We need a stand-on three-way stacker for warehouse operators with narrow aisles. It should follow magnetic tape on its own, or be driven by someone standing on it. The operators run the trucks themselves and pay for every repair, so wearing parts must be quick to reach. It has to put pallets away to the left and right and also take them from straight ahead. The load is 1,500 kg with its centre at 600 mm, lifted to 6 m, on 1,200 x 1,200 pallets. Aisles are 1,800 mm clear between the pallets. Turning a load round can wait for the cross aisle, where there's room. Forks must be interchangeable, on an ISO 2328 class 2A mount.

The doors between halls are 3.9 m high, the roof steel is at 8 m, and the floors are smooth concrete good for an 8 t truck without its load. The tape is already down, 50 mm wide. Along the aisle I want at least 6 km/h loaded, and a full loaded lift inside 35 seconds. Customers have 48 V chargers and top up in breaks, so plan for two hours at 20 pallets an hour, all to the top level. People walk in these halls, so it must stop for them by itself, and it must stay upright with the full load at the top on either side. ISO 3691-1 and 3691-4 apply.

We'll build about 120 a year. It's a middle-priced truck: sound, not fancy. We're a plate-cutting and welding shop with some machining. There's no foundry here and no money for press tools or moulds at that number, and big weldments never come out exactly to size, so plan for that.

---

**What the aisle and the load demand**

The load's centre lies well outside the wheels, and it moves. Three cases size the truck:
- forks ahead at 6 m: 34.5 kN m on the mast
- forks sideways: 13.6 kN m at the forks' pivot
- arm at full side reach: 27 kN m across the mast

**1. Turn the forks, not the truck.** From bumper to leg tips the body is 2,255 mm long, so it can't turn in 1,800. Telescopic forks would serve both sides but not a pallet straight ahead. I choose forks that swing 180° on an arm that traverses 1,300 mm.
- The load's face is 267 from the pivot. Retracted, the load reaches 267 + 1,200 - 650 = 817 from the truck's middle, against 900 available.
- Extended, its near edge stands at 650 + 267 = 917, just inside the rack.
- While turning, its corner sweeps a radius of 1,585, so it reaches 935 even with the arm at its stop. Loads therefore turn in the cross aisle.

**2. Three mast stages.** These rails are 3,320 long, and with 1,883 of stroke they keep 1,437 of overlap. A two-stage mast needs 3,000 of stroke. With the same overlap its rails would be 4,437 long, too tall for the door. Two stages of 1,883 and 2,235 of carriage travel give 6,001.

**3. Low legs.** The traverse frame comes down to 235 above the floor, directly over the legs. That rules out large load wheels, so each leg has two of 145 mm in a rocking bogie, which shares the load between them.

**4. Drive wheel to the left, operator to the right.** A central 372 mm steering bearing would leave about 430 on either side. Offset, the operator gets about 540. A sprung castor under the platform balances the tail.

**Holding a load that hangs out sideways**

**5. Mast.** The rails are unhardened S355 channel, 175 x 60 x 25, nested side by side. Side moment goes through wide rollers, 38 x 100. On the carriage they are 926 apart: 27 / 0.926 = 29 kN, or about 750 MPa of contact. S355 starts to yield at about 1.67 x 355 = 590, so the track may bed in there at first, and under the stages' rollers too, at 620. Unless a rolling test shows that this stops, it needs harder rails or wider rollers. Two stays brace the mast top to the body.

**6. Two racks on one shaft.** With a single rack, one hanging roller and the end roller of a track stud across from it, 151 apart, would have to hold the arm level: about 13.6 / 0.151 = 90 kN, against ratings of 57 and 23. Two racks 503 apart take 27 kN each instead. One 55 mm shaft with a pinion at each end ties them together, carrying 27 kN x 60 mm = 1,620 N m.

**7. Pivot.** A 110 mm shaft of 42CrMo4 runs in taper roller bearings. It has no shoulder where the moment peaks: 13.6 kN m / 130,700 mm³ = 104 MPa.

**What each motion needs and gets**

- **Lift.** Two main cylinders of 63 bore raise the middle stage, and chains double the motion. With estimated stage masses, (825 + 2 x 3,230) kg x 9.81 = 71.5 kN, or about 115 bar; the relief opens at 140. The free lift needs about 82 bar, so it moves first. Each main chain pulls 16 kN of the 98 that break it. The bearing in each main chain's sheave carries 32 kN of 42 static. If the free lift jammed, its sheave bearings would see 44 kN before the relief opened, so the overload cut-out at 102 bar has to act first.
- **Drive.** Rolling resistance at 2% of 8.4 t is 1.65 kN. The 27 N m motor and 22:1 gearbox give 560 N m after losses, or 2.9 kN at the tyre.
- **Steering.** Empty, the drive wheel bears about 2,300 kg. With friction of 0.6 on a 35 mm arm it needs about 475 N m, and 110 x 84 / 18 gives 513 before losses. That is under a tenth more, on a guessed friction, so it isn't shown: measure it before release, and fit a stronger motor if it falls short.
- **Traverse.** Moving 2,115 kg to 0.2 m/s in half a second takes 0.85 kN, and a 2° slope adds 0.72. The drive gives 5 kN. The racks' 27 kN balance through the shaft, not the motor.
- **Swing.** Reaching 15°/s in half a second takes about 810 N m with load and forks, and a 2° slope adds 13.6 kN m x sin 2° = 475. The drive gives 1,700.

**Stopping for people**

**8. Brakes and sensors.** There is a spring-applied brake on the drive motor and one in each load wheel. Loaded sideways, tyre grip gives 4.7 kN and the wheel brakes 1.7. That is 0.76 m/s² on 8.4 t, or 2.9 m from 7 km/h with 0.2 s of response. The scanner fields reach 3.4 m. Bumper and side edges back them up, and guide rollers stand 26 proud of the edges, so they touch a rack first. With the mast raised or the forks ahead, the truck is held to 0.3 m/s.

**Making it from plate**

- **Chassis, mast and arm:** mainly S355 plate from 10 to 38 mm, laser or plasma cut, with sawn bar and section, welded together. Castings would need patterns. Pilot holes place the roller and sheave stubs.
- **Joints between weldments:** shims at the mast, guard posts and racks take up welding error.
- **Bearing seats:** the pivot housing is turned separately and bolted in, so no weld pulls its bores.
- **Racks, pinions and shafts:** C45 and 42CrMo4, cut, hobbed or turned.
- **Console and dash:** vacuum-formed ABS with 4° of draft, because injection moulds wouldn't pay at 120 a year.
- **Ballast:** about 660 kg of plain steel slabs.
- **Bought:** battery, motors, gearbox, cylinders, chains, wheels, forks, bearings, sensors and the electronics, except for two small input and output boards.

**Lines to a head that travels**

Two hoses and one cable reach the head over two grooved sheaves, then run through an energy chain of 75 radius along the traverse frame. The sheaves bend the hoses to about 61, and they allow 45. The drive motor's leads only twist a quarter turn each way.

**Assembly and service**

1. Weld and paint the chassis. Fit ballast, tank, bogies and castor.
2. Raise the drive unit from below, then fit steering, pump, valves and power panel.
3. Build the arm on a bench, slide it into the traverse frame, then fit racks and frame ends.
4. Nest the mast stages and lower the carriage in. Set the mast in the chassis, shim and bolt it.
5. Fit forks, battery, stays, covers and guard. Connect and bleed.

A bogie comes out once its pin is drawn, its stop screw is out and its brake leads are freed. A pressed dowel as the stop would stand only 1 mm out of the cheek, too little to grip.

Racks come out with the carriage in the mast. Evenly spaced, four of each rack's screws would face the mast rails, so its 11 M12 screws stand between the carriage's cheeks or outside the rails. At 37 kN each and a friction of 0.12 they hold 49 kN against the rack's 27. Prop the carriage about 700 up, with the forks empty and ahead, and change one rack at a time: unbolt one frame end, undo the screws behind the beam, draw the two dowels by their threads, and slide the rack off its pinion and out sideways. It weighs about 32 kg, so that takes two people.

The pump's ports have their own hatch, and each chain anchor takes up 55 mm.

**Check against the brief**

- 1,500 kg to 6 m: the strokes reach 6,001. With friction and flow the main lift needs about 131 bar for the full load, and its overload cut-out acts at 137; the free lift needs 96 of 102. Whether both lift without tripping is to be tested.
- Three directions, 1,800 aisle: met, 817 of 900 with the load and 1,600 over the guide rollers.
- Door 3.9 m: met, 3,512 over the bolt heads. Roof 8 m: met, 7,263 raised, with loads up to about 1.9 m high.
- Under 8 t: met. The specified mass is 6,300 kg, but my sum of the pieces is about 6,900, to be weighed.
- 6 km/h loaded: met with the forks sideways and the main lift down, 7 km/h; missed with a load ahead, 0.3 m/s or 1.1 km/h.
- Lift in 35 s: met by calculation, 6,001 / 215 = 28 s.
- Two hours: the battery holds 14.4 kWh. Twenty full lifts an hour, each 360 A for 28 s, take 5.4 kWh in two hours, which leaves room for driving and electronics; to be tested.
- 48 V: met by the battery; whether the customers' chargers suit it has to be asked.
- Tape: a sensor at each end, 35 to 38 above the floor; its reading of 50 mm tape is to be tested.
- ISO 2328 class 2A: met, 407 high from 76 above the floor.
- Stopping for people: worked out above; to be tested.
- Upright at the top: estimated to tip at about 4°; to be tested.
- ISO 3691-1 and 3691-4: to be assessed.
- Wearing parts quick to reach: missed for the mast rollers, which need the carriage or a stage out of the mast. Racks and bogies unscrew with the carriage in place. How the drive tyre and the arm's track rollers come out still has to be worked out. Question for the buyer: may the mast rollers stay a workshop job? If not, a way to change them in place has to be worked out; the model below has none.
- Middle price: not costed.

Weak spots:
- A pallet lowered sideways clears the leg tips by only 5 mm. One picked up off centre could land on them and tip off the forks, so the controls keep a sideways load above the legs. Lowering stops with the forks 300 up, where a pallet 150 high hangs at 300 + 45 - 150 = 195, 45 over the legs. Only in the last 50 of reach may it go lower: there its near edge is at least 600 + 267 = 867 out, and the legs end at 774. Below 300 no load can be swung or drawn in. A pallet therefore enters and leaves a floor place at the side 195 up, and the place needs more than that free above its load. The controls know a load by the lift pressure, 40 bar against 35 with empty forks, so a pallet under about 160 kg isn't noticed, and for it the risk stays open: before release the carrier needs a switch that feels the pallet, which isn't in the model yet.
- With a load ahead, the truck only creeps, as far as the cross aisle. Question for the buyer: is that enough? If not, stopping with a load ahead has to be worked out for 6 km/h.
- The nose cover has no clearance over the arm top, 240 in 240, so it must be bent wider.
- The side edges' end screws have little room for hole errors, so their holes must become slots.

design.py (build123d, millimetres) builds the pieces and their assembly, and ends with product, the parts list, where each made piece names the folder of its shop programs. Its other words: bodies: what moves as one, the first standing still; joins: how the copies of a body hold; joints: a tree, each at 0 in the pose drawn; flexible: thin and springy; stops: copies that meet at the end of a range; couples: gears, screws, belts and cables; rolls: how it runs on the floor; springs: their two ends; cables: drawn only; order: each copy with the way it comes from, and how far; show: about six seconds of the product at work; along: threaded on before the wire is fixed; carries: the load of its use; yearly: how many are made in a year; spec: the ratings, loads, sizes and flows of such a product; drives: what moves each axis; tools: tool points with their payload; unit: two parts of one bought reducer or screw. Part 1 of 7:

FILE: design.py
"""Stand-on three-way stacker with magnetic guidance: 1,500 kg to 6 m.

x to the right, y from the tail toward the forks, z up. Flat pieces are sketched in the truck's own
two coordinates, so that pieces which share a hole pattern share its list.
"""
import math

from build123d import *


# Loads: 1,500 kg at 600 gives 13.6 kN m at the pivot, 34.5 kN m on the mast with the forks ahead, and 27 kN m across it at full side reach.
# Screws are class 8.8 unless their name says more, and those in tapped holes are set with medium thread locker.

# ---------------------------------------------------------------- stock
T1, T2, T3, T5, T6, T10, T13, T16, T19, T25, T32, T38 = 1.52, 1.9, 3.04, 4.76, 6.35, 9.53, 12.7, 15.88, 19.05, 25.4, 31.75, 38.1  # sheet and plate
PRESSURE, BACKLASH = math.radians(20), 0.2  # all gears
DRAFT, WALL = 4, 4  # formed covers
CENTRE_HOLE, WASHER = 3, 1.6
HEX = {3: (5.5, 2, 2.4), 5: (8, 3.5, 4.7), 6: (10, 4, 5.2), 8: (13, 5.3, 6.8), 10: (16, 6.4, 8.4), 12: (18, 7.5, 10.8), 16: (24, 10, 14.8), 20: (30, 12.5, 18), 24: (36, 15, 21.5)}  # across flats, head, nut
CAP = {3: (5.5, 2.5), 4: (7, 3), 5: (8.5, 4), 6: (10, 5), 8: (13, 6), 10: (16, 8), 12: (18, 10)}  # ISO 4762 head, key
BUTTON = {4: (7.6, 2.2, 2.5), 5: (9.5, 2.75, 3), 6: (10.5, 3.3, 4)}  # ISO 7380 head, height, key
CIRCLIP = (2, 6.9, 5.1, 2.5, 5, 47, 6.3)  # DIN 471 50 x 2: thickness, lug, back, plier hole, lug width, groove, gap
ROLLER_CIRCLIP = (2, 7.4, 5.8, 2.5, 5, 57, 6.3)  # DIN 471 60 x 2
PITCH = {3: 0.5, 4: 0.7, 5: 0.8, 6: 1, 8: 1.25, 10: 1.5, 12: 1.75, 16: 2, 20: 2.5, 24: 3}
PANEL_HOLE = 22.5  # for 22 mm controls, IEC 60947-5-1
DOWEL, DOWEL_OUT = (8, 30), 10  # ISO 2338 m6, and how far it stands out of the piece that it is pressed into
DIAMOND = (7.8, 6, 30)  # a diamond pin's head: over its lands, over its ridges, and the slope of its flanks
DIAMOND_SHANK = DOWEL[0] + 0.02  # p6, pressed into a dowel's H7 hole
SHIM, RACK_SHIM = T2, 0.91  # nominal gauges; each is chosen to suit the welded pieces
PILOT = 25  # holes that place the welded stubs

# ---------------------------------------------------------------- body
HALF, BODY_Z = 635, 1283
SIDE_X = HALF - T19
CHEEK_X = SIDE_X - T25
CLEAR = 35
FLOOR_Z, FLOOR_END = CLEAR + T25, 1700
TAIL_FLAT, TAIL_BACK, TAIL_R = 440, 56, 58  # the tail's flat middle, how far its corners are cut back, their radius
SKIRT_Z, STEP_Z, SKIRT_END = 60, 338, 220
BAY_X, BAY_Y = 75, 420  # operator's bay
WELL_Y, BULKHEAD_Y, BATTERY_END = 470, 830, 1266
DECK_Z = 505
DECK_TOP = DECK_Z + T32
SILL_Z, HOOD_Z, MAST_CHEEK_Z = 365, 1180, 900
VENT_X, VENT_Z, VENT_PITCH, VENT = -182, 653, 81, (100, 50)
LATCH_AT, LATCH_HOLE, LATCH_THROW = (-15, 891), (62, 104), 14
HINGE_AT, HINGE_Z = (-HALF - 8, SKIRT_END - 2), (470, 1060)
CONSOLE_H, CONSOLE_END, CONSOLE_SPLIT, DASH_Y = 62, 605, 86, 402
CONSOLE_TOP = BODY_Z + CONSOLE_H
HAND_WHEEL_AT, POD_AT, STOP_AT, KEY_AT = (-25, 360), (-315, 440), (445, 520), (368, 540)
LEVERS_AT, ANTENNA_AT = [(-14 + 32 * k, 565 - 30 * k) for k in range(3)], (262, 470)
TRAVEL_AT, HORN_AT, BRAKE_BUTTON_AT = (280, 555), (144, 470), (227, 440)
DASH_APRON, SIDE_RISE = 35, 40  # the dash hangs over the bay wall; the left side rises beside the console

# ---------------------------------------------------------------- running gear
STEER_AT, WHEELBASE = (-320, 222), 1700
DRIVE_D, DRIVE_W, DRIVE_RATIO = 382, 142, 22
LOAD_D, LOAD_W, TANDEM, BRAKE_PEG = 145, 145, 156, 32
BOGIE_AT, BOGIE_PLAY = (STEER_AT[1] + WHEELBASE, LOAD_D / 2 + 45), 0.5
LOAD_Y = [BOGIE_AT[0] + way * TANDEM / 2 for way in (-1, 1)]
LEG_X, LEG_Z, LEG_HEEL, LEG_END, EAR_X = 717, 150, 1735, 2100, 767
POCKET_X, LEG_ROOT = (CHEEK_X - T38, LEG_X + T19), 1490  # the room for a bogie
GUIDE_X, GUIDE_Y, GUIDE_D = 730, (305, 1660), 140  # the rollers are the widest part of the truck, 26 proud of the side edges
CASTOR_AT, CASTOR_Z, CASTOR_D, CASTOR_W, CASTOR_TRAIL = (330, 232), 250, 180, 76, 45
CASTOR_LINK, CASTOR_SPRING, CASTOR_TRAVEL = (105, 75), (50, 25, 74), 5  # arms to axle and spring; travel each way
SLEW_Z, SLEW_TOP, SLEW_BORE, RING_Z, NECK_Z = 452, 497, 250, 422, 545
STEER_MODULE, RING_TEETH, STEER_TEETH = 4, 84, 18
STEER_MOTOR_AT = (STEER_AT[0] + STEER_MODULE * (RING_TEETH + STEER_TEETH) / 2, STEER_AT[1])
MOTOR_H, BRAKE_H = 335, 77.3
LAY_X, BEVEL_RATIO = 106, 6.4  # the gearbox's lay shaft
PUMP_AT, VALVE_AT, FAN_AT, FAN_Y = (-450, 640), (-150, 570), (-170, 760), 24
PUMP_HATCH = (630, 385, 260, 190, 40)  # in the left side, at the pump's ports
PANEL_Y = BULKHEAD_Y - T13
TANK_X, TANK_Y, TANK_H = (150, 500), (500, 790), 450
SLABS, TAIL_SLABS = 2, 8  # with the rated load at 6 m it tips at 4 degrees, ahead and at full side reach
BATTERY, BATTERY_Y = (1040, 410, 790), 1047
BATTERY_Z, TANK_Z = FLOOR_Z + SLABS * T38, FLOOR_Z + TAIL_SLABS * T38 + T6
BUMPER_X, BUMPER_Y, BUMPER_R = 765, -155, 300
GUIDE_SENSOR_AT, LEAD_CLIP_AT, SKIRT_SCREW_AT = (-22, 72), (15, 170), (67, 173)
GUIDE_SENSOR, GUIDE_SENSOR_OUT = (200, 20, 44), 26  # long, high, deep; its middle behind the skirt
GREASE_X, GREASE_Y, GREASE_Z = (155, 195), 45, 248
SCANNER, TAIL_SCANNER = (66, 63, 45), (140, -42, 173)  # diameter, body, cap
FRONT_SCANNER = (0, 1745, 114)  # it looks out over the legs
READER_AT, READER_OUT = (-60, WELL_Y - T19, 90), 42

# ---------------------------------------------------------------- guard
GUARD_Z, GUARD_H, GUARD_Y, GUARD_R = 2300, 62, 20, 110
POST_X, POST_Y = SIDE_X - SHIM, (615, 670)
SLAT, SLAT_PITCH, SLATS = (25, 40, 2, 4), 112, 9
SLAT_X = [SLAT_PITCH * (k - SLATS // 2) for k in range(SLATS)]
BOX_X, BOX_Y, BOX_Z = 424, (152, 350), (2380, 2763)
DISPLAY_AT, DISPLAY_TILT, DISPLAY = (-362, 500, 1895), 9, (240, 345, 62)
DOME_AT, DOME_D = (385, 545), 176
LAMP_AT, LAMP_Z = (552, 85), GUARD_Z - GUARD_H + 8
AERIAL_AT = (150, 295)

# ---------------------------------------------------------------- mast
RAIL, RAIL_Y, RAIL_Z, STAGE_GAP = (175, 60, 25), 1607.5, (150, 3470), 4
RAIL_REAR, RAIL_FRONT = RAIL_Y - RAIL[0] / 2, RAIL_Y + RAIL[0] / 2
OUTER_X, MIDDLE_X, INNER_X, CARRIAGE_X = (CHEEK_X - SHIM - k * (RAIL[1] + STAGE_GAP) for k in range(4))  # outer faces
MAST_Y, TIE_T = 1270, 25
MIDDLE_TIE_Y, INNER_TIE_Y = RAIL_REAR - 65, RAIL_REAR - TIE_T
TOP_X, TOP_Z, WAIST_Z, BRACE_Z, LOW_TIE_Z = 645, (3235, 3462), (2465, 2578), 1835, 720
KNEE_Z, MIDDLE_BRACE_Z, INNER_BRACE_Z = (1375, 1555), 2740, (520, 930, 1340, 2170, 2480, 2760, 3010, 3310)  # ties against the side load
STILE, DOUBLER = RAIL_REAR - MIDDLE_TIE_Y - TIE_T, (40, 75)  # bars behind the rails; at 6 m and full side reach the mast leans 0.8 degrees
MIDDLE_TIE_Z, INNER_TIE_Z, INNER_BASE_Z = 2160, 1650, 209
STAGE_LIFT, FREE_LIFT, LIFTED = 1883, 2235, 600  # stroke of each stage, of the carriage, and how far the carriage is up
STAGE_ROLLER_Z, CARRIAGE_ROLLER_Z = (265, 1475), [LIFTED + z for z in (360, 490, 980, 1110)]
SIDE_ROLLER_D, SIDE_ROLLER_W, SIDE_ROLLER_PAST, SIDE_PLAY = 38, 100, 88, 0.2  # side rollers stand past the first and last mast roller
CHEEK_Z = (CARRIAGE_ROLLER_Z[0] - SIDE_ROLLER_PAST - 26, CARRIAGE_ROLLER_Z[-1] + SIDE_ROLLER_PAST + 26)
OVER_TRAVEL = RAIL_Z[1] - CHEEK_Z[1] - (FREE_LIFT - LIFTED)  # from the end of the free lift to the carriage's stops
MAIN_AT, MAIN_TOP, MAIN_SHEAVE_Z, HANGER_X = (480, 1372), 2815, 3085, 369
FREE_X, FREE_TOP = 308, 1800
YOKE_Z = FREE_TOP + 30 + LIFTED / 2
FREE_SHEAVE_Z = YOKE_Z + 105
SHEAVE_R, SHEAVE_MID = 63, 24  # the chain's pitch radius, and its middle from the stub's foot
KEEPER_R, TAKE_UP = 88, 55  # from a sheave to the pin over it; how far each chain anchor draws in
MAIN_CHAIN_X, YOKE_X = HANGER_X + T25 + SHEAVE_MID, FREE_X - SHEAVE_MID - T25
STAY_FOOT, STAY_HEAD = (675, 700, 1220), (726, 1400, 3375)
STAY_LENGTH, STAY_NECK = math.dist(STAY_FOOT, STAY_HEAD), (480, 530)

# ---------------------------------------------------------------- head
FRAME_X, FRAME_Y, FRAME_Z, BEAM = 775, 1720, (LIFTED + 235, LIFTED + 960), (25, 130)
TRACK, TRAVERSE = (144, 50, 18), 650
TRACK_Y = FRAME_Y + BEAM[0] + TRACK[0] / 2
ARM_X, ARM_Z, PIVOT_Y = 120, (FRAME_Z[0] + 84, FRAME_Z[1] - 84), 2705
ARM_IN = ARM_X - T16
RACK, RACK_MODULE, RACK_GAPS, PINION_TEETH, MOTOR_TEETH = (1540, 50, 60), 6, 81, 20, 23
RACK_Z = (ARM_Z[0] + 2 + RACK[1] / 2, ARM_Z[1] - 2 - RACK[1] / 2)
SHAFT_Y = FRAME_Y + BEAM[0] + RACK_SHIM + RACK[2] - RACK_MODULE + RACK_MODULE * PINION_TEETH / 2
TRAVERSE_MOTOR_Y = SHAFT_Y + RACK_MODULE * (PINION_TEETH + MOTOR_TEETH) / 2
PINION_W, HUB = 36, (55, 20)
SHAFT_D, SHAFT_HUB = 55, (85, 55)
SADDLE_Y, STOP_Z = SHAFT_Y + 48, FRAME_Z[0] + 230
SWING_MODULE, SWING_TEETH, SWING_PINION_TEETH, SWING_W, SWING_GEAR_W, SWING_HUB = 5, 38, 17, 55, 65, (66, 20)
SWING_MOTOR_Y = PIVOT_Y - SWING_MODULE * (SWING_TEETH + SWING_PINION_TEETH) / 2
TRAVERSE_MOTOR_H, SWING_MOTOR_H = 200, 280  # with their brakes
HOUSING_HEAD, HOUSING_D, HOUSING_H = (236, 70), 170, 244
PIVOT_D, PIVOT_HEAD, HUB_D, HUB_H, HUB_GAP = 110, (140, 14), 180, 110, 8
HOUSING_Z = ARM_Z[0] - T25 - HOUSING_HEAD[1]
HUB_Z = HOUSING_Z - HUB_GAP - HUB_H
PIVOT_Z, SWING_GEAR_Z = HUB_Z - PIVOT_HEAD[1], HOUSING_Z + HOUSING_H + 8  # lower end of the shaft; underside of its gear
SHELF_Z, HEAD_Z = SWING_GEAR_Z + SWING_GEAR_W + 3, ARM_Z[0] + 316  # under the motor shelf; on the valve shelf
CARRIER_Y, CARRIER_X, CARRIER_Z, CARRIER_H, CARRIER_BAR = 132, 350, LIFTED + 76, 407, (40, 100)  # ISO 2328 class 2A
UPRIGHT, UPRIGHT_X = (50, 120), 75
FORK, FORK_X, FORK_STEPS = (45, 125, 1070), 255, (70, 160)
FORK_Y = CARRIER_Y + UPRIGHT[0] + CARRIER_BAR[0]
LINES, HOSE_PITCH, HOSE_R = (10, 14, 14, 17, 17), 21, 70  # over the mast: the head's cable and two hoses, and a hose to each free-lift cylinder
HEAD_LINES, CLAMP = LINES[:3], (20, 26)
DRAG, DRAG_R, DRAG_PITCH, TRAY_W = (40, 66, 25), 75, 15, 76  # the energy chain's end piece, bend, lines and tray
BOARD, BOARD_HOLES = (120, 90, 1.6), (110, 80)

# ---------------------------------------------------------------- sketches and basic forms
CORNER = (Align.MIN, Align.MIN, Align.MIN)


def outline(points):
    """A flat face through corners (u, v) or (u, v, radius)."""
    edges, ends = [], []
    for before, here, after in zip(points[-1:] + points[:-1], points, points[1:] + points[:1]):
        corner = Vector(*here[:2])
        a, b = (Vector(*before[:2]) - corner).normalized(), (Vector(*after[:2]) - corner).normalized()
        radius, half = (here[2] if len(here) > 2 else 0), math.radians(a.get_angle(b)) / 2
        ends.append((corner + a * (radius / math.tan(half)), corner + b * (radius / math.tan(half))))
        if radius:
            edges.append(Edge.make_three_point_arc(ends[-1][0], corner + (a + b).normalized() * (radius / math.sin(half) - radius), ends[-1][1]))
    edges += [Edge.make_line(p[1], q[0]) for p, q in zip(ends, ends[1:] + ends[:1]) if (p[1] - q[0]).length > 1e-6]
    face = Face(Wire.combine(edges)[0])
    return face if face.normal_at().Z > 0 else -face


def rect(u0, u1, v0, v1, radius=0):
    return [(u0, v0, radius), (u1, v0, radius), (u1, v1, radius), (u0, v1, radius)]


def window(u, v, wide, high, radius):
    return rect(u - wide / 2, u + wide / 2, v - high / 2, v + high / 2, radius)


def both(half):
    """An outline that is symmetric about u = 0, from its right half."""
    return half + [(-u, *rest) for u, *rest in half[::-1]]


def grid(us, vs):
    return [(u, v) for u in us for v in vs]


def pair(u):
    return (-u, u)


def ring(diameter, count, start=0, at=(0, 0)):
    turns = [math.radians(start + 360 * k / count) for k in range(count)]
    return [(at[0] + diameter / 2 * math.cos(a), at[1] + diameter / 2 * math.sin(a)) for a in turns]


def strip(path, t, r):
    """The section of a sheet whose outside follows path, turning left, with inside bend radius r (or a corner's own)."""
    ways = [(Vector(*b[:2]) - Vector(*a[:2])).normalized() for a, b in zip(path, path[1:])]
    near, far = [], []
    for point, a, b in zip(path, ways[:1] + ways, ways + ways[-1:]):
        across = Vector(-a.Y - b.Y, a.X + b.X) * (t / (1 + a.dot(b)))
        turn, inside = a.cross(b).Z, point[2] if len(point) > 2 else r
        radii = (0, 0) if abs(turn) < 1e-9 else (inside + t, inside) if turn > 0 else (inside, inside + t)
        near.append((point[0], point[1], radii[0]))
        far.append((point[0] + across.X, point[1] + across.Y, radii[1]))
    return near + far[::-1]


def plate(points, t, holes=(), windows=()):
    """A flat piece from z = 0 to t; holes are (diameter, places)."""
    with BuildPart() as piece:
        with BuildSketch():
            add(outline(points))
            for opening in windows:
                add(outline(opening), mode=Mode.SUBTRACT)
            for diameter, places in holes:
                with Locations(*places):
                    Circle(diameter / 2, mode=Mode.SUBTRACT)
        extrude(amount=t)
    return piece.part


def prism(plane, points, low, high):
    """An outline on a plane, drawn out between two heights along the plane's normal."""
    return Solid.extrude(plane.offset(low) * outline(points), plane.z_dir * (high - low))


def rods(plane, diameter, places, low, high):
    """Round bars between two heights along a plane's normal: holes, bosses and terminals."""
    return [Solid.make_cylinder(diameter / 2, high - low, Plane(plane.from_local_coords((u, v, low)), z_dir=plane.z_dir)) for u, v in places]


def contour(steps, edge=1, inside=False):
    """(radius, z) along a turned piece's steps (diameter, length); ends and shoulders are chamfered, grooves are not."""
    way, points, z = (-1 if inside else 1), [], 0
    sizes = [way * d for d, _ in steps]
    groove = [0 < k < len(steps) - 1 and sizes[k] < min(sizes[k - 1], sizes[k + 1]) for k in range(len(steps))]
    for k, (d, length) in enumerate(steps):
        cut = [edge if not 0 <= j < len(steps) or sizes[k] - sizes[j] > 3 * edge and not groove[j] else 0 for j in (k - 1, k + 1)]
        points += [(d / 2 - way * edge, z)] * bool(cut[0]) + [(d / 2, z + cut[0]), (d / 2, z + length - cut[1])] + [(d / 2 - way * edge, z + length)] * bool(cut[1])
        z += length
    return points


def turned(outside, bore=(), edge=1):
    """A round piece along z from 0, from its steps outside and inside."""
    skin = contour(outside, edge)
    core = contour(bore, edge, True) if bore else [(0, 0), (0, skin[-1][1])]
    with BuildPart() as piece:
        with BuildSketch(Plane.XZ):
            add(outline(skin + core[::-1]))
        revolve(axis=Axis.Z)
    return piece.part


def bar(wide, high, length, holes=()):
    """Flat bar along x from 0, with a corner on the x axis; holes go through along z."""
    with BuildPart() as piece:
        Box(length, wide, high, align=CORNER)
        for diameter, places in holes:
            add(rods(Plane.XY, diameter, places, 0, high), mode=Mode.SUBTRACT)
    return piece.part


def tube(section, length):
    """Rectangular tube (wide, high, wall, corner radius) along z from 0."""
    wide, high, wall, radius = section
    with BuildPart() as piece:
        with BuildSketch():
            RectangleRounded(wide, high, radius)
            RectangleRounded(wide - 2 * wall, high - 2 * wall, radius - wall, mode=Mode.SUBTRACT)
        extrude(amount=length)
    return piece.part


def channel(section, length):
    """Rolled channel (across, flange, wall) along z from 0, its back on y = 0."""
    across, flange, wall = section
    return plate(both([(across / 2, 0), (across / 2, flange), (across / 2 - wall, flange), (across / 2 - wall, wall)]), length)


def teeth(module, count):
    """The face of a 20 degree involute gear with a tooth on +x, and the root that the hob's rounded tip leaves."""
    pitch, step, nose = module * count / 2, 2 * math.pi / count, 0.17 * module
    base, tip, deep = pitch * math.cos(PRESSURE), pitch + module, 1.25 * module - nose
    involute = lambda r: math.tan(a := math.acos(min(base / r, 1))) - a
    half = lambda r: (math.pi * module / 2 - BACKLASH) / (2 * pitch) + involute(pitch) - involute(r)
    land = math.pi * module / 4 + BACKLASH / 2 - deep * math.tan(PRESSURE) - nose / math.cos(PRESSURE)
    root = []
    for lean in map(math.radians, (0, 25, 45, 58, 66)):
        x, y = deep * math.tan(lean) + nose * math.sin(lean), pitch - deep - nose * math.cos(lean)
        root.append((math.hypot(x, y), step / 2 - math.atan2(x, y) + (deep * math.tan(lean) - land) / pitch))
    start = max(base, root[-1][0]) + 0.1 * module
    flank = root + [(r := start + (tip - start) * (k / 4) ** 1.5, half(r)) for k in range(5)]
    spot = lambda r, a: Vector(r * math.cos(a), r * math.sin(a))
    (low, foot), edges = root[0], []
    for mid in (k * step for k in range(count)):
        edges += [Edge.make_spline([spot(r, mid + side * a) for r, a in flank]) for side in (-1, 1)]
        edges.append(Edge.make_three_point_arc(spot(tip, mid - half(tip)), spot(tip, mid), spot(tip, mid + half(tip))))
        edges.append(Edge.make_three_point_arc(spot(low, mid + foot), spot(low, mid + step / 2), spot(low, mid + step - foot)))
    face = Face(Wire.combine(edges)[0])
    return face if face.normal_at().Z > 0 else -face


def centre_hole(z, way):
    """What the tailstock's centre leaves in a shaft's end."""
    return Solid.make_cone(CENTRE_HOLE * math.tan(math.pi / 6), 0, CENTRE_HOLE, Plane((0, 0, z), z_dir=(0, 0, way)))


def gear_blank(module, count, wide, hub=None):
    return [(module * (count + 2), wide)] + [hub] * bool(hub)


def gear(module, count, wide, bore, key=None, hub=None, holes=()):
    """A spur gear from z = 0, with DIN 6885 keyways (width, depth in the hub, one on +x or two opposite) and a hub with an M8 set screw over a key."""
    long = wide + (hub[1] if hub else 0)
    with BuildPart() as piece:
        extrude(teeth(module, count), amount=long)
        add(turned([(module * (count + 2) + 0.02, wide)] + [hub] * bool(hub), [(bore, long)]), mode=Mode.INTERSECT)
        if key:
            add(prism(Plane.XY, rect((1 - key[2]) * (bore / 2 + key[1]), bore / 2 + key[1], *pair(key[0] / 2)), 0, long), mode=Mode.SUBTRACT)
        if hub:
            add(rods(Plane.YZ, 8, [(0, wide + hub[1] / 2)], bore / 2 + key[1], hub[0]), mode=Mode.SUBTRACT)
        for diameter, places in holes:
            add(rods(Plane.XY, diameter, places, 0, wide), mode=Mode.SUBTRACT)
    return piece.part


def mound(points, high, edge, slope=None, inset=0, below=0):
    """Drafted sides under a flat top with rounded edges; inset gives the room inside.

    slope is (y of the brow, fall in degrees, skew in degrees): behind the brow the top rolls over and falls away.
    """
    with BuildPart() as solid:
        with BuildSketch(Plane.XY.offset(-below)):
            add(outline(points))
            if grow := below * math.tan(math.radians(DRAFT)) - inset:
                offset(amount=grow)
        extrude(amount=high - inset + below + 5 * bool(slope), taper=DRAFT)
        if slope:
            brow, fall, skew = slope
            far, top = 1000, high - inset
            knee = inset * math.tan(math.radians(fall / 2))
            roof = [(knee - far, top - far * math.tan(math.radians(fall))), (knee, top, 400 - inset), (far, top), (far, far), (knee - far, far)]
            add(Pos(0, brow) * Rot(0, 0, skew) * prism(Plane.YZ, roof, -far, far), mode=Mode.SUBTRACT)
        rim = [e for face in solid.faces() if face.normal_at().Z > 0.5 for e in face.edges()]
        fillet([e for e in rim if rim.count(e) == 1], edge - inset)
    return solid.part


def shell(points, high, edge, slope=None, holes=()):
    """A formed cover that is open below, with holes drilled through its flat top."""
    with BuildPart() as piece:
        add(mound(points, high, edge, slope))
        add(mound(points, high, edge, slope, WALL, 5), mode=Mode.SUBTRACT)
        split(bisect_by=Plane.XY.offset(0.5))  # it stands on its spacers, not on its rim
        for diameter, places in holes:
            add(rods(Plane.XY, diameter, places, high - WALL - 1, high + 1), mode=Mode.SUBTRACT)
    return piece.part


def solid(*lumps, less=()):
    """A piece made of several forms, less its hollows."""
    flat = lambda shapes: [s for shape in shapes for s in (shape if isinstance(shape, list) else [shape])]
    with BuildPart() as piece:
        for lump in flat(lumps):
            add(lump)
        for hollow in flat(less):
            add(hollow, mode=Mode.SUBTRACT)
    return piece.part


def slab(wide, deep, low, high, radius=0, at=(0, 0)):
    return prism(Plane.XY, window(*at, wide, deep, radius), low, high)


def disc(diameter, low, high, at=(0, 0)):
    return rods(Plane.XY, diameter, [at], low, high)[0]


def sleeve(outside, bore, low, high):
    return solid(disc(outside, low, high), less=[disc(bore, low, high)])


def rounded(shape, radius):
    """The shape with the edges of its top face rounded."""
    return shape.fillet(radius, shape.edges().group_by(Axis.Z)[-1])


def moved(places, by):
    return [(u + by[0], v + by[1]) for u, v in places]


# ---------------------------------------------------------------- places
X, Y, Z = (1, 0, 0), (0, 1, 0), (0, 0, 1)
LEFT, REAR, DOWN = (-1, 0, 0), (0, -1, 0), (0, 0, -1)
FLIP = Rot(180, 0, 0)


def at(origin, way=Z, across=None):
    """A place whose z points along way, and its x along across."""
    return Plane(origin, x_dir=across or (Y if way[0] else X), z_dir=way).location


def level(z):
    return Pos(0, 0, z)


def side(x):
    """For a piece sketched in (y, z), from x to the right."""
    return at((x, 0, 0), X)


def sides(x, t):
    """Left and right, with the inner faces at x."""
    return [side(-x - t), side(x)]


def cross(y):
    """For a piece sketched in (x, z), from y to the rear."""
    return at((0, y, 0), REAR)


def outward(x, places):
    """At each (y, z), left and right, pointing away from the middle."""
    return [at((way * x, y, z), (way, 0, 0)) for way in pair(1) for y, z in places]


def on(frame, places, high=0, under=False):
    """At each (u, v) of a frame, at that height: pointing up, or down if under."""
    return [frame * Pos(u, v, high) * (FLIP if under else Pos()) for u, v in places]


def lying(frame):
    """For a flat piece that lies on the right, and is turned over for the left."""
    return lambda t: [frame * Pos(0, 0, t) * Rot(0, 180, 0), frame]


# ---------------------------------------------------------------- standard parts
def hexagon(across, low, high):
    return prism(Plane.XY, ring(across / math.cos(math.pi / 6), 6), low, high)


def make_bolt(d, length):
    return solid(hexagon(HEX[d][0], 0, HEX[d][1]), disc(d, -length, 0))


def make_cap_screw(d, length):
    return solid(disc(CAP[d][0], 0, d), disc(d, -length, 0), less=[hexagon(CAP[d][1], 0.45 * d, d)])


def make_button_screw(d, length):
    head, high, key = BUTTON[d]
    return solid(rounded(disc(head, 0, high), 0.8 * high), disc(d, -length, 0), less=[hexagon(key, 0.4 * high, high)])


def make_set_screw(d, length):
    return solid(disc(d, -length, 0), less=[hexagon(d / 2, -d / 2, 0)])


def make_rod(d, length):
    return solid(disc(d, -length, 0))


def make_nut(d):
    return solid(hexagon(HEX[d][0], 0, HEX[d][2]), less=[disc(d, 0, HEX[d][2])])


def make_fine_nut():
    return solid(hexagon(HEX[24][0], 0, 12), less=[disc(24, 0, 12)])


def make_dowel():
    return turned([DOWEL], edge=0.8)


def make_pull_dowel():
    """A screw in its thread draws it out."""
    return solid(make_dowel(), less=[disc(5, DOWEL[1] - 10, DOWEL[1])])


def make_diamond_pin():
    """Its lands locate along x; along y, toward the round dowel, its head is relieved."""
    lands, ridges, slope = DIAMOND
    with BuildPart() as piece:
        add(turned([(lands, DOWEL_OUT), (DIAMOND_SHANK, DOWEL[1] - DOWEL_OUT)], edge=0.8))
        with BuildSketch():
            Circle(DOWEL[0] / 2)
            add(outline([(0, -ridges / 2), (tip := ridges / 2 / math.tan(math.radians(slope)), 0), (0, ridges / 2), (-tip, 0)]), mode=Mode.SUBTRACT)
        extrude(amount=DOWEL_OUT, mode=Mode.SUBTRACT)
    return piece.part


def make_washer():
    return sleeve(12, 6.4, 0, WASHER)


def make_bush(bore, outside, long):
    """ISO 3547, wrapped, as it sits in an H7 seat."""
    return turned([(outside, long)], [(bore + 0.05, long)], 0.4)


def make_grommet(t):
    return turned([(48, 3), (40, t), (42, 4)], [(32, t + 7)], 0.6)


def oblong_grommet(wide, high, radius, t):
    """For an opening of this size in a plate from z = 0 to t."""
    rim = lambda grow, low, top: prism(Plane.XY, window(0, 0, wide + 2 * grow, high + 2 * grow, radius + grow), low, top)
    return solid(rim(4, t, t + 3), rim(0, 0, t), rim(1, -4, 0), less=[rim(-3, -4, t + 3)])


def make_circlip(sizes=CIRCLIP):
    """DIN 471, as it sits in its groove."""
    t, lug, back, hole, wide, groove, gap = sizes
    inner, across = groove / 2, gap / 2 + wide / 2
    with BuildPart() as piece:
        with BuildSketch() as flat:
            with Locations((0, 0.2 * back)):
                Circle(inner + 0.8 * back)
            with Locations((-across, -0.6 * inner), (across, -0.6 * inner)):
                Rectangle(wide, inner + lug, align=(Align.CENTER, Align.MAX))
            Circle(inner + lug, mode=Mode.INTERSECT)
            Circle(inner, mode=Mode.SUBTRACT)
            Rectangle(gap, inner + 2 * lug, align=(Align.CENTER, Align.MAX), mode=Mode.SUBTRACT)
            fillet(flat.vertices(), 0.15 * back)
            with Locations(*grid(pair(across), (-math.sqrt((inner + lug - hole) ** 2 - across**2),))):
                Circle(hole / 2, mode=Mode.SUBTRACT)
        extrude(amount=t)
    return piece.part


def make_roller_circlip():
    return make_circlip(ROLLER_CIRCLIP)


def make_key(wide, high, long):
    """DIN 6885 A, lying along z, its floor on x = 0."""
    return solid(prism(Plane.YZ, window(0, 0, wide - 0.02, long - 0.04, wide / 2 - 0.01), 0, high))


def keyway(d, wide, deep, low, high):
    return prism(Plane.YZ, rect(*pair(wide / 2), low, high, wide / 2), d / 2 - deep, d)


def unit(size, fixing, hole, studs=0):
    """A boxed electrical unit on a base plate with four holes, with power studs on top and a keyed plug at -y."""
    wide, deep, high = size
    posts = rods(Plane.XY, 14, [((k - (studs - 1) / 2) * 30, deep / 4) for k in range(studs)], high, high + 14)
    return solid(slab(wide, deep, 0, 8, 5), rounded(slab(fixing[0] - 2.6 * hole, deep - 6, 8, high, 8), 4), posts, slab(40, 22, high, high + 12, 3, (0, -deep / 4)), less=[rods(Plane.XY, hole, corners(fixing), 0, 8)])


def corners(size, at=(0, 0)):
    return moved(grid(pair(size[0] / 2), pair(size[1] / 2)), at)


def tapped(d, places, z0, z1, pitch=None, male=False, **more):
    """A bought piece's threads along z."""
    return [{"male": male, "d": d, "pitch": pitch or PITCH[d], "from": [u, v, z0], "to": [u, v, z1], **more} for u, v in places]


# ================================================================ chassis
TAIL = [(-HALF, TAIL_BACK), (-TAIL_FLAT, 0), (TAIL_FLAT, 0), (HALF, TAIL_BACK)]
TAIL_CORNER = Plane((-TAIL_FLAT, 0, 0), x_dir=(HALF - TAIL_FLAT, -TAIL_BACK, 0), z_dir=(-TAIL_BACK, TAIL_FLAT - HALF, 0))
TIE_RODS, TAIL_RODS = grid(pair(555), (900, 1200)), grid((118, 532), (645,))
MAST_BOLTS, POST_BOLTS = grid((1335, 1465), (420, 630, 840)), grid((sum(POST_Y) / 2,), (1010, 1090, 1170))
HOOD_SCREWS = grid((880, 1050, 1220), (SILL_Z - 18,))
BUMPER_BOLTS = grid(pair(HALF - T13 / 2), (150, 195)) + [(222, T13 / 2)]
GUIDE_SENSOR_SCREWS, SENSOR_FIX, BRACKET_FIX = grid(pair(85), (0,)), grid(pair(20), (0,)), grid(pair(48), (0,))
READER_SCREWS, TAIL_SCANNER_SCREWS = moved(BRACKET_FIX, (READER_AT[0], READER_AT[2] + 45)), moved(grid(pair(76), (0,)), (TAIL_SCANNER[0], TAIL_SCANNER[2] - 54))
FRONT_SCANNER_SCREWS, PUMP_HATCH_SCREWS = moved(BRACKET_FIX, (FRONT_SCANNER[0], FLOOR_END - 30)), corners((280, 200), PUMP_HATCH[:2])
LEAD_CLIP, CLIP_REACH = cross(0) * Pos(*LEAD_CLIP_AT) * Rot(0, 0, -45), 14
LEAD_CLIP_SCREW = ring(2 * CLIP_REACH, 1, 45, LEAD_CLIP_AT)
SLEW_BOLTS, STEER_BOLTS = ring(346, 8, 22.5), corners((76, 76))
SLEW_DOWELS, STEER_DOWELS = ring(346, 2, 90), ring(72, 2, 90)
DECK_DOWELS = moved(SLEW_DOWELS, STEER_AT) + moved(STEER_DOWELS, STEER_MOTOR_AT)  # reamed in one jig, they set the steering mesh
DECK_PINS = on(level(DECK_Z - DOWEL_OUT), DECK_DOWELS[:2]) + on(level(DECK_TOP + DOWEL_OUT), DECK_DOWELS[2:], 0, True)  # each pair is a round dowel and a diamond pin
PUMP_BOLTS, VALVE_BOLTS, CASTOR_BOLTS = corners((176, 176)), corners((170, 70)), corners((140, 150))
PANEL_BOLTS = grid((-315, 45), (650, 845, 1160))
BATTERY_TOP, BATTERY_FACES, BATTERY_WALL, BATTERY_PLAY = BATTERY_Z + BATTERY[2], [BATTERY_Y + y for y in pair(BATTERY[1] / 2)], 8, 1
HOLD_DOWN_X, HOLD_DOWN_DEEP, HOLD_DOWN_Z = 410, 38, (BATTERY_TOP + 20, BATTERY_TOP + 65)
HOLD_DOWN_BOLTS = grid(pair(HOLD_DOWN_X), HOLD_DOWN_Z)
CONSOLE_SCREWS, DASH_SCREWS = [(30 - SIDE_X, 350), (30 - SIDE_X, 555), (BAY_X - 30, 285)], [(190, BAY_Y + T6 + 30), (520, BAY_Y + T6 + 30), (SIDE_X - 30, 555)]
TOP_SCREWS, RISER_AT = grid(pair(SIDE_X - 30), (720, 785)), (-545, 665)
SENSOR_EDGE = at((0, FLOOR_END, CLEAR + T25 / 2), Y, LEFT)
KEEPER = 19.5  # from a bogie pin to the screw that holds its head
KEEPER_SCREWS = moved([BOGIE_AT], (KEEPER, 0))
LOAD_AXLES, BRAKE_PEGS = grid(LOAD_Y, (LOAD_D / 2,)), grid((LOAD_Y[0] + BRAKE_PEG, LOAD_Y[1] - BRAKE_PEG), (LOAD_D / 2,))
EDGE_SCREWS = grid((480, 980, 1480), (112,))
WIRE_SENSOR_AT, WIRE_SENSOR_FIX, WIRE_Y = (180, 1658), (96, 60), 1679
LEAD_WAY, HOSE_WAY, DECK_WAYS = (140, 1140, 120, 60, 25), (-565, 660, 70, 220, 30), [(10, 90), (-290, 530)]
PINION_GUARD_SCREWS, PINION_GUARD_Z = grid((10,), pair(56)), SLEW_Z - PINION_W - HUB[1] - 5


def make_floor_plate():
    return solid(plate(rect(*pair(CHEEK_X), WELL_Y, FLOOR_END), T25, [(20, TIE_RODS + TAIL_RODS), (6, corners(WIRE_SENSOR_FIX, WIRE_SENSOR_AT) + FRONT_SCANNER_SCREWS)]), less=[rods(Plane.XZ, 6, moved(GUIDE_SENSOR_SCREWS, (0, T25 / 2)), -FLOOR_END, 22 - FLOOR_END)])


def side_plate(start, screws=(), windows=()):
    """Its tall part begins at y = start; it is cut down for the battery and rises again to carry the mast."""
    right = [(BULKHEAD_Y, BODY_Z), (start, BODY_Z), (start, STEP_Z), (SKIRT_END, STEP_Z)]
    left = [(BULKHEAD_Y, BODY_Z + SIDE_RISE, 20), (BAY_Y, BODY_Z + SIDE_RISE, 300), (start, BODY_Z)]
    shape = [(SKIRT_END, CLEAR), (LEG_HEEL + 25, CLEAR), (LEG_HEEL + 25, LEG_Z), (RAIL_FRONT, LEG_Z, 30), (RAIL_FRONT, MAST_CHEEK_Z - 250), (RAIL_REAR, MAST_CHEEK_Z, 40), (MAST_Y + 10, MAST_CHEEK_Z, 30), (MAST_Y + 10, SILL_Z, 30), (BULKHEAD_Y, SILL_Z, 30)]
    return plate(shape + (right if start > SKIRT_END else left), T19, [(22, MAST_BOLTS), (17.5, POST_BOLTS), (6, [*HOOD_SCREWS, *screws]), (25, [STAY_FOOT[1:]])], windows)


def make_left_side():
    return side_plate(SKIRT_END, PUMP_HATCH_SCREWS, [window(*PUMP_HATCH)])


def make_pump_hatch():
    y, z, wide, high, _ = PUMP_HATCH
    return plate(window(y, z, wide + 44, high + 34, 12), T2, [(6.6, PUMP_HATCH_SCREWS)])


def make_right_side():
    return side_plate(BAY_Y)


def leg_plate(heel, t, *holes):
    return plate([*heel, (LEG_END, CLEAR), (LEG_END, LEG_Z - 45), (LEG_END - 130, LEG_Z)], t, [(25, [BOGIE_AT]), *holes])


def make_leg_beam():
    return plate(rect(WELL_Y, LEG_HEEL + 25, CLEAR, LEG_Z), T25)


LEG_STEP = [(LEG_ROOT, FLOOR_Z), (FLOOR_END + 2, FLOOR_Z), (FLOOR_END + 2, CLEAR)]


def make_leg_packer():
    return plate([(LEG_ROOT, LEG_Z), *LEG_STEP, (LEG_HEEL + 25, CLEAR), (LEG_HEEL + 25, LEG_Z)], T38)  # the outer rail stands on it


def make_leg_arm():
    return leg_plate([(LEG_HEEL, LEG_Z), (RAIL_FRONT + 10, LEG_Z - 6), (LEG_ROOT, LEG_Z - 6), *LEG_STEP], T32, (24, BRAKE_PEGS))  # the brakes' leads pass through it


def make_wheel_cheek():
    return leg_plate([(LEG_HEEL, LEG_Z), (LEG_HEEL, CLEAR)], T19, (6, KEEPER_SCREWS), (BOGIE_STOP, BRAKE_PEGS[:1]))


def make_heel_block():
    return bar(25, 90, POCKET_X[1] - HALF)


def make_toe_block():
    return bar(20, 65, POCKET_X[1] - POCKET_X[0])


def make_leg_top():
    edge, ear = LEG_X + T19, EAR_X
    shape = [(HALF, 240), (ear, 240, 40), (ear, 350, 15), (edge, 385), (edge, 1580), (ear, 1615, 15), (ear, LEG_HEEL, 12), (edge - 2, LEG_HEEL), (edge - 2, LEG_HEEL + 25), (HALF, LEG_HEEL + 25)]
    return plate(shape, T19, [(16, grid((GUIDE_X,), GUIDE_Y))])


def make_leg_skin():
    return plate(rect(385, 1580, CLEAR + 10, LEG_Z - T19), T6, [(6, EDGE_SCREWS)])


def make_well_wall():
    return plate([(-SIDE_X, CLEAR), (SIDE_X, CLEAR), (SIDE_X, STEP_Z - T10), (BAY_X, STEP_Z - T10), (BAY_X, DECK_Z), (-SIDE_X, DECK_Z)], T19, [(6, READER_SCREWS)])


def make_bulkhead():
    shape = both([(CHEEK_X, FLOOR_Z), (CHEEK_X, LEG_Z), (SIDE_X, LEG_Z), (SIDE_X, BODY_Z)])
    return plate(shape, T13, [(6.6, PANEL_BOLTS), (10, HOLD_DOWN_BOLTS)], [window(*LEAD_WAY), window(*HOSE_WAY)])


def make_lead_grommet():
    return oblong_grommet(*LEAD_WAY[2:], T13)


def make_hose_grommet():
    return oblong_grommet(*HOSE_WAY[2:], T13)


def make_drive_deck():
    holes = [(256, [STEER_AT]), (13.5, moved(SLEW_BOLTS, STEER_AT)), (50, [STEER_MOTOR_AT]), (8, moved(STEER_BOLTS, STEER_MOTOR_AT)), (150, [PUMP_AT]), (12, moved(PUMP_BOLTS, PUMP_AT)), (10, moved(VALVE_BOLTS, VALVE_AT)), (60, DECK_WAYS), (DOWEL[0], DECK_DOWELS), (6, moved(PINION_GUARD_SCREWS, STEER_MOTOR_AT))]
    return plate([(-SIDE_X, 85), (-TAIL_FLAT, 14), (BAY_X, 14), (BAY_X, PANEL_Y), (-SIDE_X, PANEL_Y)], T32, holes)


def make_deck_grommet():
    return turned([(62, 4), (60, T32), (68, 3)], [(54, T32 + 7)], 0.6)


def make_skirt():
    low, arch = SKIRT_Z - 1, 172
    with BuildPart() as piece:
        add(prism(Plane.XY, strip([(-HALF, SKIRT_END), *TAIL, (HALF, SKIRT_END)], T13, TAIL_R - T13), SKIRT_Z, STEP_Z))
        add(prism(Plane.XZ, [(-TAIL_FLAT - 12, low), (-120, low), (-188, arch, 45), (-TAIL_FLAT - 12, arch)], -30, 1), mode=Mode.SUBTRACT)  # over the drive wheel
        add(prism(TAIL_CORNER, [(-72, low), (0, low), (0, arch), (-26, arch, 20)], -30, 1), mode=Mode.SUBTRACT)
        add(prism(Plane.XZ, [(238, low), (HALF + 1, low), (HALF + 1, 85), (256, 85)], -125, 1), mode=Mode.SUBTRACT)
        for x in (-52, 154):
            add(prism(Plane.XZ, window(x, 242, 125, 73, 36), -30, 1), mode=Mode.SUBTRACT)
        add(rods(Plane.XZ, 6, moved(GUIDE_SENSOR_SCREWS, GUIDE_SENSOR_AT) + TAIL_SCANNER_SCREWS + LEAD_CLIP_SCREW + [SKIRT_SCREW_AT], -T13, 0), mode=Mode.SUBTRACT)
        add(rods(Plane.XY, 8, BUMPER_BOLTS, SKIRT_Z, SKIRT_Z + 22), mode=Mode.SUBTRACT)
    return piece.part


def make_platform():
    return plate([(BAY_X, T13), (TAIL_FLAT - 4, T13), (SIDE_X, TAIL_BACK + 10, 45), (SIDE_X, WELL_Y), (BAY_X, WELL_Y)], T10, [(20, [(130, 385)])])


def make_castor_plate():
    return plate(rect(CASTOR_AT[0] - 100, CASTOR_AT[0] + 100, T13, WELL_Y - T19), T25, [(12, moved(CASTOR_BOLTS, CASTOR_AT))])


def make_grease_plate():
    """Behind the skirt's right hole; it also props the platform on the castor plate."""
    return plate(rect(BAY_X + 5, CASTOR_AT[0] - 100, 185, STEP_Z - T10), T10, [(10, grid(GREASE_X, (GREASE_Z,)))])


def make_grease_nipple():
    return solid(hexagon(22, 0, 6), rounded(disc(6.5, 6, 16), 2.5), disc(10, -14, 0))


def make_bay_wall():
    wall = prism(Plane.XY, strip([(SIDE_X, BAY_Y + T6), (BAY_X, BAY_Y + T6), (BAY_X, T3 + 0.5)], T6, 10), STEP_Z, BODY_Z)
    return solid(wall, less=[prism(Plane.YZ, window(24, LATCH_AT[1], 12, 30, 2), BAY_X, BAY_X + T6)])  # the latch's keeper

def make_corner_post():
    jamb = 580
    start = (jamb, TAIL_BACK * (jamb - TAIL_FLAT) / (HALF - TAIL_FLAT))
    ear = prism(Plane.YZ, [(130, BODY_Z), (345, BODY_Z), (345, CONSOLE_TOP + 5, 45), (130, CONSOLE_TOP + 5, 45)], HALF - T6, HALF)  # it backs the side pad
    return solid(prism(Plane.XY, strip([start, TAIL[3], (HALF, BAY_Y - 0.5)], T6, TAIL_R - T6), STEP_Z, BODY_Z), ear)


def make_cover_lug():
    return plate([(-30, -20), (18, -20, 8), (18, 20, 8), (-30, 20)], T10, [(6, [(0, 0)])])


def make_sender_arm():
    x, y = HAND_WHEEL_AT
    return plate([(x - 38, y - 35, 25), (BAY_X, y - 35), (BAY_X, y + 35), (x - 38, y + 35, 25)], T10, [(32, [HAND_WHEEL_AT])])  # takes a hand's weight off the console


FAN_SCREWS = corners((105, 105), FAN_AT)


def make_fan_plate():
    return plate(rect(FAN_AT[0] - 68, FAN_AT[0] + 68, DECK_TOP, FAN_AT[1] + 68), T5, [(4, FAN_SCREWS)], [window(FAN_AT[0], FAN_AT[1] + z, 2 * round(math.sqrt(60**2 - z**2)), 8, 4) for z in range(-52, 53, 13)])


STAY_BOSS, STAY_BOSS_H, STAY_SEAT = 55, (STAY_FOOT[0] - 15.5 - HALF, STAY_HEAD[0] - 15.5 - TOP_X), (25, 8.8)  # the seat takes the stay bolt's shank


def stay_boss(long):
    return solid(turned([(STAY_BOSS, long)]), less=[disc(20, 0, long), disc(STAY_SEAT[0], long - STAY_SEAT[1], long)])


def make_stay_foot_boss():
    return stay_boss(STAY_BOSS_H[0])


def make_ballast_slab():
    return plate(rect(*pair(CHEEK_X - 5), BULKHEAD_Y + 12, BATTERY_END - 4, 15), T38, [(22, TIE_RODS)])  # counterweight


def make_tail_slab():
    return plate(rect(90, 560, WELL_Y + 12, PANEL_Y - 12, 15), T38, [(22, TAIL_RODS)])  # counterweight


def make_battery_stop():
    """It reaches round both corners of the battery's end, and keeps it 17 from the mast."""
    near, far, tip = BATTERY[0] / 2 + BATTERY_PLAY, CHEEK_X - 5, BATTERY[0] / 2 - 40
    rear, front, back, nose = BATTERY_FACES[0] - BATTERY_PLAY, BATTERY_FACES[1] + BATTERY_PLAY, BULKHEAD_Y + 0.5, BATTERY_FACES[1] + 36
    return plate([(tip, back), (far, back, 8), (far, nose, 8), (tip, nose, 8), (tip, front), (near, front, 4), (near, rear, 4), (tip, rear)], T13, [(22, TIE_RODS[2:])])


def make_hold_down():
    """It is bolted to the bulkhead and straddles the rear wall of the battery's tray."""
    rear, front = BATTERY_FACES[0] - BATTERY_PLAY, BATTERY_FACES[0] + BATTERY_WALL + BATTERY_PLAY
    face, low, high = BULKHEAD_Y + HOLD_DOWN_DEEP, BATTERY_TOP - 25, HOLD_DOWN_Z[1] + 20
    shape = [(BULKHEAD_Y, low), (rear, low, 3), (rear, BATTERY_TOP), (front, BATTERY_TOP), (front, low, 3), (face, low, 8), (face, high, 8), (BULKHEAD_Y, high)]
    return solid(plate(shape, T25), less=[rods(Plane.YZ, 11, grid(HOLD_DOWN_Z, (T25 / 2,)), BULKHEAD_Y, face)])


# ---------------------------------------------------------------- wheels
def tyre(d, wide, core, edge=None):
    """Along z, about its middle."""
    tread = disc(d, *pair(wide / 2))
    return solid(tread.fillet(edge or min(10, wide / 8), tread.edges().filter_by(GeomType.CIRCLE)), less=[disc(core, *pair(wide / 2))])


def spool(d, bore, wide, rib=6):
    """The standing ring of a sealed bearing, with its row of rollers as a rib; bore 0 gives the room that it needs."""
    play = 0 if bore else 0.05
    return solid(disc(d + 2 * play, *pair(wide / 2)), disc(d + rib + 2 * play, *pair(wide / 5 + play)), less=[disc(bore, *pair(wide / 2))] if bore else [])


BOGIE_W = POCKET_X[1] - POCKET_X[0] - 2 * BOGIE_PLAY
BOGIES = outward(sum(POCKET_X) / 2, [BOGIE_AT])
LOAD_WHEELS = [place * Rot(0, 0, 180 * k) for k, place in enumerate(outward(sum(POCKET_X) / 2, LOAD_AXLES))]
ROCKER_X = [way * sum(POCKET_X) / 2 + x for way in pair(1) for x in pair((BOGIE_W - T16) / 2)]
WHEEL_BRAKE = (96, 45)  # in the hub's inner end
PEG_HOLE = 16  # for the brake's peg in the inner rocker, and for the stop screw in the outer
BOGIE_STOP = 8  # the stop screw's thread, in the wheel cheek
BOGIE_SWING = round(math.degrees((PEG_HOLE - BOGIE_STOP) / 2 / math.dist(BOGIE_AT, BRAKE_PEGS[0])), 2)
AXLE, BOGIE_PIN, BOGIE_BUSH = [(24.94, BOGIE_W)], [(52, 8), (24, 2), (24.97, 232)], (25, 28, 15)
BOGIE_PIN_X, BOGIE_PIN_LONG = POCKET_X[1] + T19 + BOGIE_PIN[0][1], sum(long for _, long in BOGIE_PIN)
BOGIE_PINS = [place * FLIP for place in outward(BOGIE_PIN_X, [BOGIE_AT])]
GREASE_WAYS = [(0, BOGIE_PIN_X - ROCKER_X[3], 1), (BOGIE_PIN_LONG, BOGIE_PIN_X - ROCKER_X[2], -1)]  # from each end of the pin to a bush, and which way
GREASE_BORE, GREASE_CROSS, NIPPLE_THREAD = 5, 3, (6, 10)


def make_load_tyre():
    return tyre(LOAD_D, LOAD_W, 110)


def make_load_hub():
    return solid(disc(110, *pair(LOAD_W / 2)), less=[spool(44, 0, LOAD_W), disc(WHEEL_BRAKE[0] + 1, -LOAD_W / 2, WHEEL_BRAKE[1] + 0.5 - LOAD_W / 2)])


def make_load_sleeve():
    """With the brake's body, whose hollow peg stands in the rocker and carries its lead."""
    half = BOGIE_W / 2 - T16 - 0.05
    return solid(spool(44, 25, LOAD_W), sleeve(40, 25, -half, half), sleeve(WHEEL_BRAKE[0], 25, -half, WHEEL_BRAKE[1] - LOAD_W / 2), disc(PEG_HOLE - 0.4, -half - 12, -half, (BRAKE_PEG, 0)))


def make_load_axle():
    return solid(disc(AXLE[0][0], 0, BOGIE_W))


def make_bogie_rocker():
    """Two of these share a leg's load evenly between its wheels."""
    (y, z), reach = BOGIE_AT, TANDEM / 2 + 28
    shape = [(y + u, *rest) for u, *rest in both([(reach, CLEAR + 10, 12), (reach, LOAD_D / 2 + 28, 15), (22, z + 26, 20)])]
    screws = [rods(Plane.YZ, 8, [(LOAD_D / 2, T16 / 2)], *span) for span in ((y - reach, LOAD_Y[0]), (LOAD_Y[1], y + reach))]
    return solid(plate(shape, T16, [(BOGIE_BUSH[1], [BOGIE_AT]), (25, LOAD_AXLES), (PEG_HOLE, BRAKE_PEGS)]), less=screws)


def make_bogie_pin():
    """Induction-hardened and ground. Each greased bush bears 59 MPa rolling and 75 standing."""
    d, deep = NIPPLE_THREAD
    ways = [[disc(d, *sorted((end, end + way * deep))), disc(GREASE_BORE, *sorted((end, bush + way * GREASE_CROSS))), *rods(Plane.YZ, GREASE_CROSS, [(0, bush)], 0, BOGIE_BUSH[0])] for end, bush, way in GREASE_WAYS]
    return solid(turned(BOGIE_PIN), less=[*ways, disc(6.6, 0, BOGIE_PIN[0][1], (KEEPER, 0))])


# Grease nipple DIN 71412 A
PIN_D = 6  # thread, major diameter
PIN_DEEP = 5.5  # length of the thread
PIN_AF = 7  # hexagon, across flats
PIN_BODY = 3  # height of the hexagon
PIN_ANGLE = 0  # the head's lean from the thread's axis
PIN_Z = 3  # height at which the head's axis leaves the thread's
PIN_OUT = 0  # along the head's axis to its foot
PIN_HEAD = 6.5  # diameter of the head's bead, which the coupler grips


def make_pin_nipple():
    lean = math.radians(PIN_ANGLE)
    along = (math.sin(lean), 0, math.cos(lean))
    with BuildPart() as nipple:
        Cylinder(PIN_D / 2, PIN_DEEP, align=(Align.CENTER, Align.CENTER, Align.MAX))
        chamfer(nipple.edges().group_by(Axis.Z)[0], 0.6)
        with BuildSketch():
            RegularPolygon(PIN_AF / 2, 6, major_radius=False, rotation=30)  # a flat faces +x
        extrude(amount=PIN_BODY)
        with BuildSketch(Plane(origin=(0, 0, PIN_Z), x_dir=(along[2], 0, -along[0]), z_dir=(0, -1, 0))):  # half the head
            f = PIN_OUT
            Polygon((0, 0), (3, 0), (3, f), (2.45, f + 1.4), (2.45, f + 2.8), (PIN_HEAD / 2, f + 3.8), (PIN_HEAD / 2, f + 4.9), (1.6, f + 7.5), (0, f + 7.5), align=None)
        revolve(axis=Axis((0, 0, PIN_Z), along))
        with Locations(Plane(origin=(0, 0, PIN_Z), x_dir=(along[2], 0, -along[0]), z_dir=along).offset(PIN_OUT + 7.5)):
            Cylinder(1, 1, mode=Mode.SUBTRACT)
            with Locations((0, 0, -0.9)):
                Sphere(0.9)  # the ball that closes it
        with Locations((0, 0, -PIN_DEEP)):
            Cylinder(1.25, PIN_DEEP + PIN_Z, align=(Align.CENTER, Align.CENTER, Align.MIN), mode=Mode.SUBTRACT)
    return nipple.part


GUIDE_ROLLERS = on(level(LEG_Z - T19 - 26.5), grid(pair(GUIDE_X), GUIDE_Y))


def make_guide_roller():
    return solid(tyre(GUIDE_D, 50, 30), less=[spool(36, 0, 50)])


def make_guide_sleeve():
    return solid(spool(36, 16.2, 50), sleeve(32, 16.2, -26.5, 26.5))


CASTOR = Pos(*CASTOR_AT, CASTOR_Z)
CASTOR_AXLE = (CASTOR_AT[0], CASTOR_AT[1] - CASTOR_TRAIL, CASTOR_D / 2)
LINK_PIN = (CASTOR_LINK[0] - CASTOR_TRAIL, CASTOR_D / 2 - CASTOR_Z)  # y and z under the castor's top
SPRING_Y, SPRING_Z = (LINK_PIN[0] + 12, LINK_PIN[0] + 12 + CASTOR_SPRING[2]), LINK_PIN[1] + CASTOR_LINK[1]
SPRING_ENDS = [(CASTOR * Pos(0, y, SPRING_Z)).position for y in SPRING_Y]
LINK_SWING = round(math.degrees(CASTOR_TRAVEL / CASTOR_LINK[0]), 1)


def make_castor_shim():
    return plate(window(0, 0, 176, 186, 14), T3, [(13.5, CASTOR_BOLTS)])  # it sets the sprung castor to the middle of its travel


def make_castor_top():
    return solid(slab(176, 186, -14, 0, 14), disc(60, -34, -14), disc(84, -42, -30), less=[rods(Plane.XY, 13.5, CASTOR_BOLTS, -14, 0)])
